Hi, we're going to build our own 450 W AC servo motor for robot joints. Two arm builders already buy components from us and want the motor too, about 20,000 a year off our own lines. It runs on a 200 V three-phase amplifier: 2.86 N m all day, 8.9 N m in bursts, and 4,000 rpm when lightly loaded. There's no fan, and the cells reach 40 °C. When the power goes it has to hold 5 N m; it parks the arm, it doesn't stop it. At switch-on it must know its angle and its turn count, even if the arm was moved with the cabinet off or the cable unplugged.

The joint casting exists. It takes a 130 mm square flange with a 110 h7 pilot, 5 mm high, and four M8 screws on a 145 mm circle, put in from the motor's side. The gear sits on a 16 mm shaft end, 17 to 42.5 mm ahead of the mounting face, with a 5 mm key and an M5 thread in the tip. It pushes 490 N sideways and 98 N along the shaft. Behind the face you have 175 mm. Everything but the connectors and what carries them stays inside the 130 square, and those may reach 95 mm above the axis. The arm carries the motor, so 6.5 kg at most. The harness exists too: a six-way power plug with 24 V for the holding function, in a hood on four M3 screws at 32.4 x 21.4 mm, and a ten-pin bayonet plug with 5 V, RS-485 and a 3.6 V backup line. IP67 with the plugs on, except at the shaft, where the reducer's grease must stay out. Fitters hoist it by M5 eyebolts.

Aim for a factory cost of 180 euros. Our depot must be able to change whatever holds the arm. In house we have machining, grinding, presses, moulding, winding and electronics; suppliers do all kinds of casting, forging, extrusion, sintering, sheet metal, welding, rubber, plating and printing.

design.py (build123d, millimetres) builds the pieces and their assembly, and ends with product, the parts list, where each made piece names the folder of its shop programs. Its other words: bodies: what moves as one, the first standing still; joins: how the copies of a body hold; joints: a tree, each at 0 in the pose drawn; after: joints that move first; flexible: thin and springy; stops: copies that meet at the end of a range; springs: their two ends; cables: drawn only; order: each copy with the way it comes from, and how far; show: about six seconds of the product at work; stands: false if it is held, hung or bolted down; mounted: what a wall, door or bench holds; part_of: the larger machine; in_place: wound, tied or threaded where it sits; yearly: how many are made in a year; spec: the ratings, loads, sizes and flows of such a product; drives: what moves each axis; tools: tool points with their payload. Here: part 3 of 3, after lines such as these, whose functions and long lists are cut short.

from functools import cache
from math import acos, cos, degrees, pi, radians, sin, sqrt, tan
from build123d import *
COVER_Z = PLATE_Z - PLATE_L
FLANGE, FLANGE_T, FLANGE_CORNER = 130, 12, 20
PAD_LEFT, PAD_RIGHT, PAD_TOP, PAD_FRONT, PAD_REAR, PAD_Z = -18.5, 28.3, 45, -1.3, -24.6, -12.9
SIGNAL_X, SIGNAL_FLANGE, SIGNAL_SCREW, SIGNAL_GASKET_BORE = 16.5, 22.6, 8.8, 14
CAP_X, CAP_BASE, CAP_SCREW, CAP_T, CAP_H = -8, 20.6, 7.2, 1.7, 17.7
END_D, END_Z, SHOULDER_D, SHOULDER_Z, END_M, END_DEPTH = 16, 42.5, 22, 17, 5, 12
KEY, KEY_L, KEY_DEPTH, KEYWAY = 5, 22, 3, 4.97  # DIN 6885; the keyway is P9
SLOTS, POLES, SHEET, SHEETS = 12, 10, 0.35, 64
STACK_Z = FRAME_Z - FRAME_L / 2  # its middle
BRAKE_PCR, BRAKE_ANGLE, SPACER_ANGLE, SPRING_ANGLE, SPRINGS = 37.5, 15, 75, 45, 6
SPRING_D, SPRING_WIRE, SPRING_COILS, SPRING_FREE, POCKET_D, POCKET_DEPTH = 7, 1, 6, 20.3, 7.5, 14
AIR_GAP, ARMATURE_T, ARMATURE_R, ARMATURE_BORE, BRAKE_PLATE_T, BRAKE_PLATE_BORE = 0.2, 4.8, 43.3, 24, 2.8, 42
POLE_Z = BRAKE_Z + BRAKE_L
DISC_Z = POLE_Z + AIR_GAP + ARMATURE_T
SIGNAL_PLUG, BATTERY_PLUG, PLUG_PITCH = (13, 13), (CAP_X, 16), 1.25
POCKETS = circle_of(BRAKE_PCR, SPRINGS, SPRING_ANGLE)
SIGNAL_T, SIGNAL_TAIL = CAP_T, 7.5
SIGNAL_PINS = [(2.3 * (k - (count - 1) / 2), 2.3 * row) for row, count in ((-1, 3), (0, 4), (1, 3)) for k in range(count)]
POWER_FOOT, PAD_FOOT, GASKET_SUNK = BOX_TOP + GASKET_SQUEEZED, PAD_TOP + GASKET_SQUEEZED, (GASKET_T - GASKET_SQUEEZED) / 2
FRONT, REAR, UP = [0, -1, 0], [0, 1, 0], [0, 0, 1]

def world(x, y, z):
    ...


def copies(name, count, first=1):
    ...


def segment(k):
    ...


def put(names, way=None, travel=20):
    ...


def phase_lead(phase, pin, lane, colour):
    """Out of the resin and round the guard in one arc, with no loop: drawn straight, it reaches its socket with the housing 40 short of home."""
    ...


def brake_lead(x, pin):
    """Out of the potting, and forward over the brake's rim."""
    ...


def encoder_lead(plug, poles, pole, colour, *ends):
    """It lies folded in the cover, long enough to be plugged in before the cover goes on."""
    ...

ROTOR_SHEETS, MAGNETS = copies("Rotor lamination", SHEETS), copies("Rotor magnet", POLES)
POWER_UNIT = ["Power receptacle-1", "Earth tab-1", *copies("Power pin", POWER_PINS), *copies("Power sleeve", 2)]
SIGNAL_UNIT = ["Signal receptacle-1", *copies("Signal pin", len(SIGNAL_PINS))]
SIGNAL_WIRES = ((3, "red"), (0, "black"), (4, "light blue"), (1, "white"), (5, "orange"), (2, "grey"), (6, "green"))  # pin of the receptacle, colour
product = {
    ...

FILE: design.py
    "joins": [
        *[[a, b, "glue"] for k in range(SLOTS) for a, b in zip(segment(k), segment(k)[1:])],
        *[[segment(k)[-1], "Frame-1", "glue"] for k in range(SLOTS)],
        *[[f"Stator coil-{k + 1}", f"Insulator-{2 * k + side}", "tie"] for k in range(SLOTS) for side in (1, 2)],
        *[[f"Insulator-{2 * k + side}", segment(k)[end], "glue"] for k in range(SLOTS) for side, end in ((1, -1), (2, 0))],
        *[[f"Slot paper-{2 * k + side}", segment(k)[SHEETS // 2], "glue"] for k in range(SLOTS) for side in (1, 2)],
        *[[coil, "Connection board-1", "solder"] for coil in copies("Stator coil", SLOTS)],
        *[["Stator potting-1", part, "glue"] for part in ("Frame-1", "Connection board-1", "Lead guard-1", *copies("Stator coil", SLOTS))],
        ["Stator pin-1", "Frame-1", "press"], ["Hub pin-1", "Encoder hub-1", "press"], *[[dowel, "Encoder plate-1", "press"] for dowel in copies("Board dowel", 2)],
        ["Phase plug-1", "Power receptacle-1", "snap"], ["Brake plug-1", "Power receptacle-1", "snap"],
        *[[a, b, "glue"] for a, b in zip(ROTOR_SHEETS, ROTOR_SHEETS[1:])],
        [ROTOR_SHEETS[0], "Shaft-1", "press"], [ROTOR_SHEETS[-1], "Shaft-1", "press"],
        *[[magnet, sheet, "glue"] for magnet in MAGNETS for sheet in ROTOR_SHEETS[15:48:16]],
        *[["Magnet band-1", magnet, "glue"] for magnet in MAGNETS],
        ["Front bearing outer ring-1", "Front bracket-1", "glue"],  # retaining compound keeps it from creeping in the warm seat
        ["Front bearing inner ring-1", "Shaft-1", "press"], ["Rear bearing inner ring-1", "Shaft-1", "press"], ["Brake hub-1", "Shaft-1", "press"],
        ["Shaft key-1", "Shaft-1", "press"],  # it is tight on its two flanks only
        ["Oil seal-1", "Front bracket-1", "press"], ["Dust seal-1", "Encoder plate-1", "press"], ["Rating label-1", "Frame-1", "glue"], ["Battery socket-1", "Encoder cover-1", "glue"],
        ["Brake potting-1", "Brake body-1", "glue"], ["Brake coil-1", "Brake potting-1", "glue"],
        ["Brake lining-1", "Disc carrier-1", "overmould"], ["Dust band-1", "Brake body-1", "glue"],
        ["Code disc-1", "Encoder hub-1", "glue"], ["Counter magnet-1", "Encoder hub-1", "glue"],
        *[[part, "Encoder board-1", "solder"] for part in ("Read head-1", "Signal header-1", "Battery header-1", "Backup cell-1")],
    ],
    "joints": [
        {"name": "shaft", "type": "hinge", "on": "stator", "moves": "rotor", "at": world(0, 0, STACK_Z), "axis": FRONT, "after": {"brake": AIR_GAP}},
        {"name": "brake", "type": "slide", "on": "stator", "moves": "armature", "at": world(0, 0, DISC_Z), "axis": REAR, "range": [0, AIR_GAP]},
        {"name": "disc float", "type": "slide", "on": "rotor", "moves": "brake disc", "at": world(0, 0, DISC_Z), "axis": REAR, "range": [0, AIR_GAP], "after": {"brake": AIR_GAP}},
    ],
    "stops": [
        {"joint": "brake", "at": 0, "between": ["Armature-1", "Brake lining-1"]},
        {"joint": "brake", "at": AIR_GAP, "between": ["Armature-1", "Brake body-1"]},
        {"joint": "disc float", "at": 0, "between": ["Brake lining-1", "Brake plate-1"]},
        {"joint": "disc float", "at": AIR_GAP, "between": ["Brake lining-1", "Armature-1"]},
    ],
    "springs": [{"copy": f"Brake spring-{k + 1}", "from": ["stator", world(x, y, POLE_Z - POCKET_DEPTH)], "to": ["armature", world(x, y, POLE_Z + AIR_GAP)]} for k, (x, y) in enumerate(POCKETS)],
    "drives": [
        {"joint": "shaft", "by": ["Stator coil-1", "Rotor magnet-1"], "rated": 2.86, "peak": 8.9, "speed": 24000, "brake": True},
    ],
    "tools": [{"on": "Shaft-1", "at": world(0, 0, END_Z - KEY_L / 2), "payload_kg": 1}],  # the reducer's input gear
    # Rails, all from the robot's cabinet, which holds their fuses and the brake's varistor, and whose stop circuit cuts the first two:
    #   200 V three-phase, 4 A rated and 13 A peak: power pins 3, 4, 5 (W, V, U), the phase plug, 0.75 mm2 leads to the connection board and its twelve coils in star
    #   24 V DC, 0.42 A: power pins 1 and 2, the brake plug, two leads along the duct to the brake coil; without it the springs apply the brake
    #   earth: power pin 6, by the brass tab, its tinned sleeve and its screw to the housing; the housing joints are bare metal
    #   5 V DC, 0.1 A, the RS-485 pair, 3.6 V battery and shield: seven pins of the encoder receptacle, leads to J1 of the encoder board
    #   3.6 V from the backup cell on the encoder board, which may give the turn counter 10 uA
    #   3.6 V from a service battery: the socket under the cap, two leads to J2; each battery has its own blocking diode
    "cables": [
        phase_lead("W", 2, 45, "black"), phase_lead("V", 3, 47.5, "white"), phase_lead("U", 4, 50, "red"),
        brake_lead(-0.7, 0), brake_lead(0.7, 1),
        *[encoder_lead(SIGNAL_PLUG, 7, pole, colour, (SIGNAL_X + SIGNAL_PINS[pin][0], PAD_FOOT - SIGNAL_TAIL, COVER_Z + PAD_Z - SIGNAL_PINS[pin][1])) for pole, (pin, colour) in enumerate(SIGNAL_WIRES)],
        *[encoder_lead(BATTERY_PLUG, 2, pole, colour, *[(CAP_X + 2 * pole - 1, PAD_TOP - down, COVER_Z + PAD_Z) for down in (11, 6)]) for pole, colour in enumerate(("red", "black"))],
    ],
    "order": [
        *[{"group": f"segment {k + 1}", "steps": [
            put(segment(k)[0]), *[put(sheet, FRONT, 2) for sheet in segment(k)[1:]], put(copies("Slot paper", 2, 2 * k + 1), FRONT, 30),
            put(f"Insulator-{2 * k + 1}", FRONT), put(f"Insulator-{2 * k + 2}", REAR), {"put": [f"Stator coil-{k + 1}"], "in_place": "wound"}]} for k in range(SLOTS)],
        {"group": "stator", "steps": [
            put("@segment 1"), *[put(f"@segment {k + 1}", FRONT, 50) for k in range(1, SLOTS)],
            put("Connection board-1", REAR), put("Lead guard-1", REAR), put("Frame-1", FRONT, 50), put("Stator pin-1", UP), {"put": ["Stator potting-1"], "in_place": "poured"},
            put("Frame O-ring-1", FRONT), put("Frame O-ring-2", REAR), put("Rating label-1", UP)]},
        {"group": "rotor core", "steps": [
            put(ROTOR_SHEETS[0]), *[put(sheet, REAR, 2) for sheet in ROTOR_SHEETS[1:]], put(MAGNETS, REAR, 30), {"put": ["Magnet band-1"], "in_place": "wound"}]},
        # The finished rotor is balanced to G2.5
        {"group": "rotor", "steps": [put("Shaft-1"), put("@rotor core", REAR, 110), put("Hub key-1", UP), put("Brake hub-1", REAR, 65)]},
        {"group": "brake disc", "steps": [put("Disc carrier-1"), put("Brake lining-1", FRONT)]},
        # A toothed mandrel in the body's bore centres the disc while the plate is screwed down
        {"group": "brake", "steps": [
            put("Brake body-1"), put("Coil washer-1", FRONT), put("Brake coil-1", FRONT), {"put": ["Brake potting-1"], "in_place": "poured"},
            put(copies("Brake spring", SPRINGS), FRONT), put(copies("Brake spacer", 3), FRONT),
            put("Armature-1", FRONT), put("@brake disc", FRONT), put("Brake plate-1", FRONT), put(copies("Spacer screw", 3), FRONT), {"put": ["Dust band-1"], "in_place": "wound"}]},
        {"group": "rear end", "steps": [
            put("Rear housing-1"), put("@brake", FRONT, 80), put(copies("Brake screw", 3), FRONT, 65),
            put("Power gasket-1", UP), put(POWER_UNIT, UP), put(copies("Power screw", 2), UP),
            *[{"put": [plug], "path": [[0, 0, -10], [0, -25, 0]]} for plug in ("Brake plug-1", "Phase plug-1")]]},
        {"group": "encoder plate", "steps": [put("Encoder plate-1"), put("Dust seal-1", FRONT)]},
        {"group": "encoder hub", "steps": [put("Encoder hub-1"), put("Hub pin-1", UP)]},
        {"group": "encoder board", "steps": [put("Encoder board-1"), put("Read head-1", FRONT), put(["Signal header-1", "Signal plug-1"], REAR), put(["Battery header-1", "Battery plug-1"], REAR), put("Backup cell-1", REAR)]},
        {"group": "cover", "steps": [
            put("Encoder cover-1"), put("Signal gasket-1", UP), put(SIGNAL_UNIT, UP), put(copies("Flange sleeve", 4), UP), put(copies("Signal screw", 4), UP), put("Battery socket-1", UP)]},
        {"group": "front end", "steps": [
            put("Front bracket-1"), put(["Front bearing outer ring-1", "Front bearing inner ring-1"], REAR, 25), put("Bearing retainer-1", REAR), put(copies("Retainer screw", 4), REAR)]},
        # The motor is built round its shaft, which stands in the nest and takes the force of both bearings' fits, so the balls carry none.
        # First it stands on its brake hub, and a sleeve through the seal's bore presses on the front bearing's inner ring
        put("@rotor"), put("@front end", FRONT, 70), put("Circlip-1", FRONT, 50),
        # From here on it stands on the shoulder of its keyed end, with the flange steadied, and a sleeve presses on the rear bearing's inner ring in its turn
        put("@stator", REAR, 120), put(copies("Housing screw", 4), FRONT, 40),
        # The brake is released through pins 1 and 2 and the shaft is turned slowly, so that the loose disc slips over the hub's cone into the teeth
        put("@rear end", REAR, 90), put(copies("Housing screw", 4, 5), REAR, 80),
        put(["Rear bearing outer ring-1", "Rear bearing inner ring-1"], REAR, 25), put("Wave washer-1", REAR), put("Encoder O-ring-1", REAR), put("@encoder plate", REAR), put(copies("Plate screw", 3), REAR, 25),
        # The disc is centred to 0.003 under a microscope while the shaft turns, with its index and the magnet's north on the hub's pin, and its glue is then cured
        put("@encoder hub", REAR), put("Hub screw-1", REAR), put("Code disc-1", REAR), put("Counter magnet-1", REAR),
        # The board slides on its posts until the fork is round the disc. Then the rotor is held by current in two phases,
        # and that angle is stored in the board's memory as the electrical zero
        {"put": ["@encoder board"], "path": [[0, 0, -7], [0, 20, 0]]}, put(copies("Board dowel", 2), REAR), put(copies("Board screw", 3), REAR),
        put("Encoder O-ring-2", REAR), put("@cover", REAR, 30), put(copies("Cover screw", 4), REAR, 35),
        put("Cap gasket-1", UP), put("Battery cap-1", UP), put(copies("Flange sleeve", 2, 5), UP, 30), put(copies("Cap screw", 2), UP, 30),
        put("Oil seal-1", FRONT, 50), put("Shaft key-1", UP),
    ],
    "show": [
        {"move": {"brake": AIR_GAP, "disc float": AIR_GAP / 2}, "seconds": 0.5},
        {"move": {"shaft": 720}, "seconds": 2.2},
        {"move": {"shaft": 450}, "seconds": 1.2},
        {"move": {"shaft": 0}, "seconds": 1.6},
        {"move": {"brake": 0, "disc float": 0}, "seconds": 0.5},
    ],
    "spec": {
        "size": [FLANGE, 203, 147], "grams": 5500,
        "mates": [["Front bracket-1", "PCD 145"]],
        "volts": 200, "watts": 450, "ip": 67,  # with both plugs mated, and not at the shaft; the power plug's hood seals on the box, round the receptacle and its screws
        "loads": [{"on": "Shaft-1", "newtons": 490, "way": [0, 0, -1], "at": world(0, 0, END_Z - KEY_L / 2)}, {"on": "Shaft-1", "newtons": 98, "way": REAR, "at": world(0, 0, END_Z)}],
    },
}
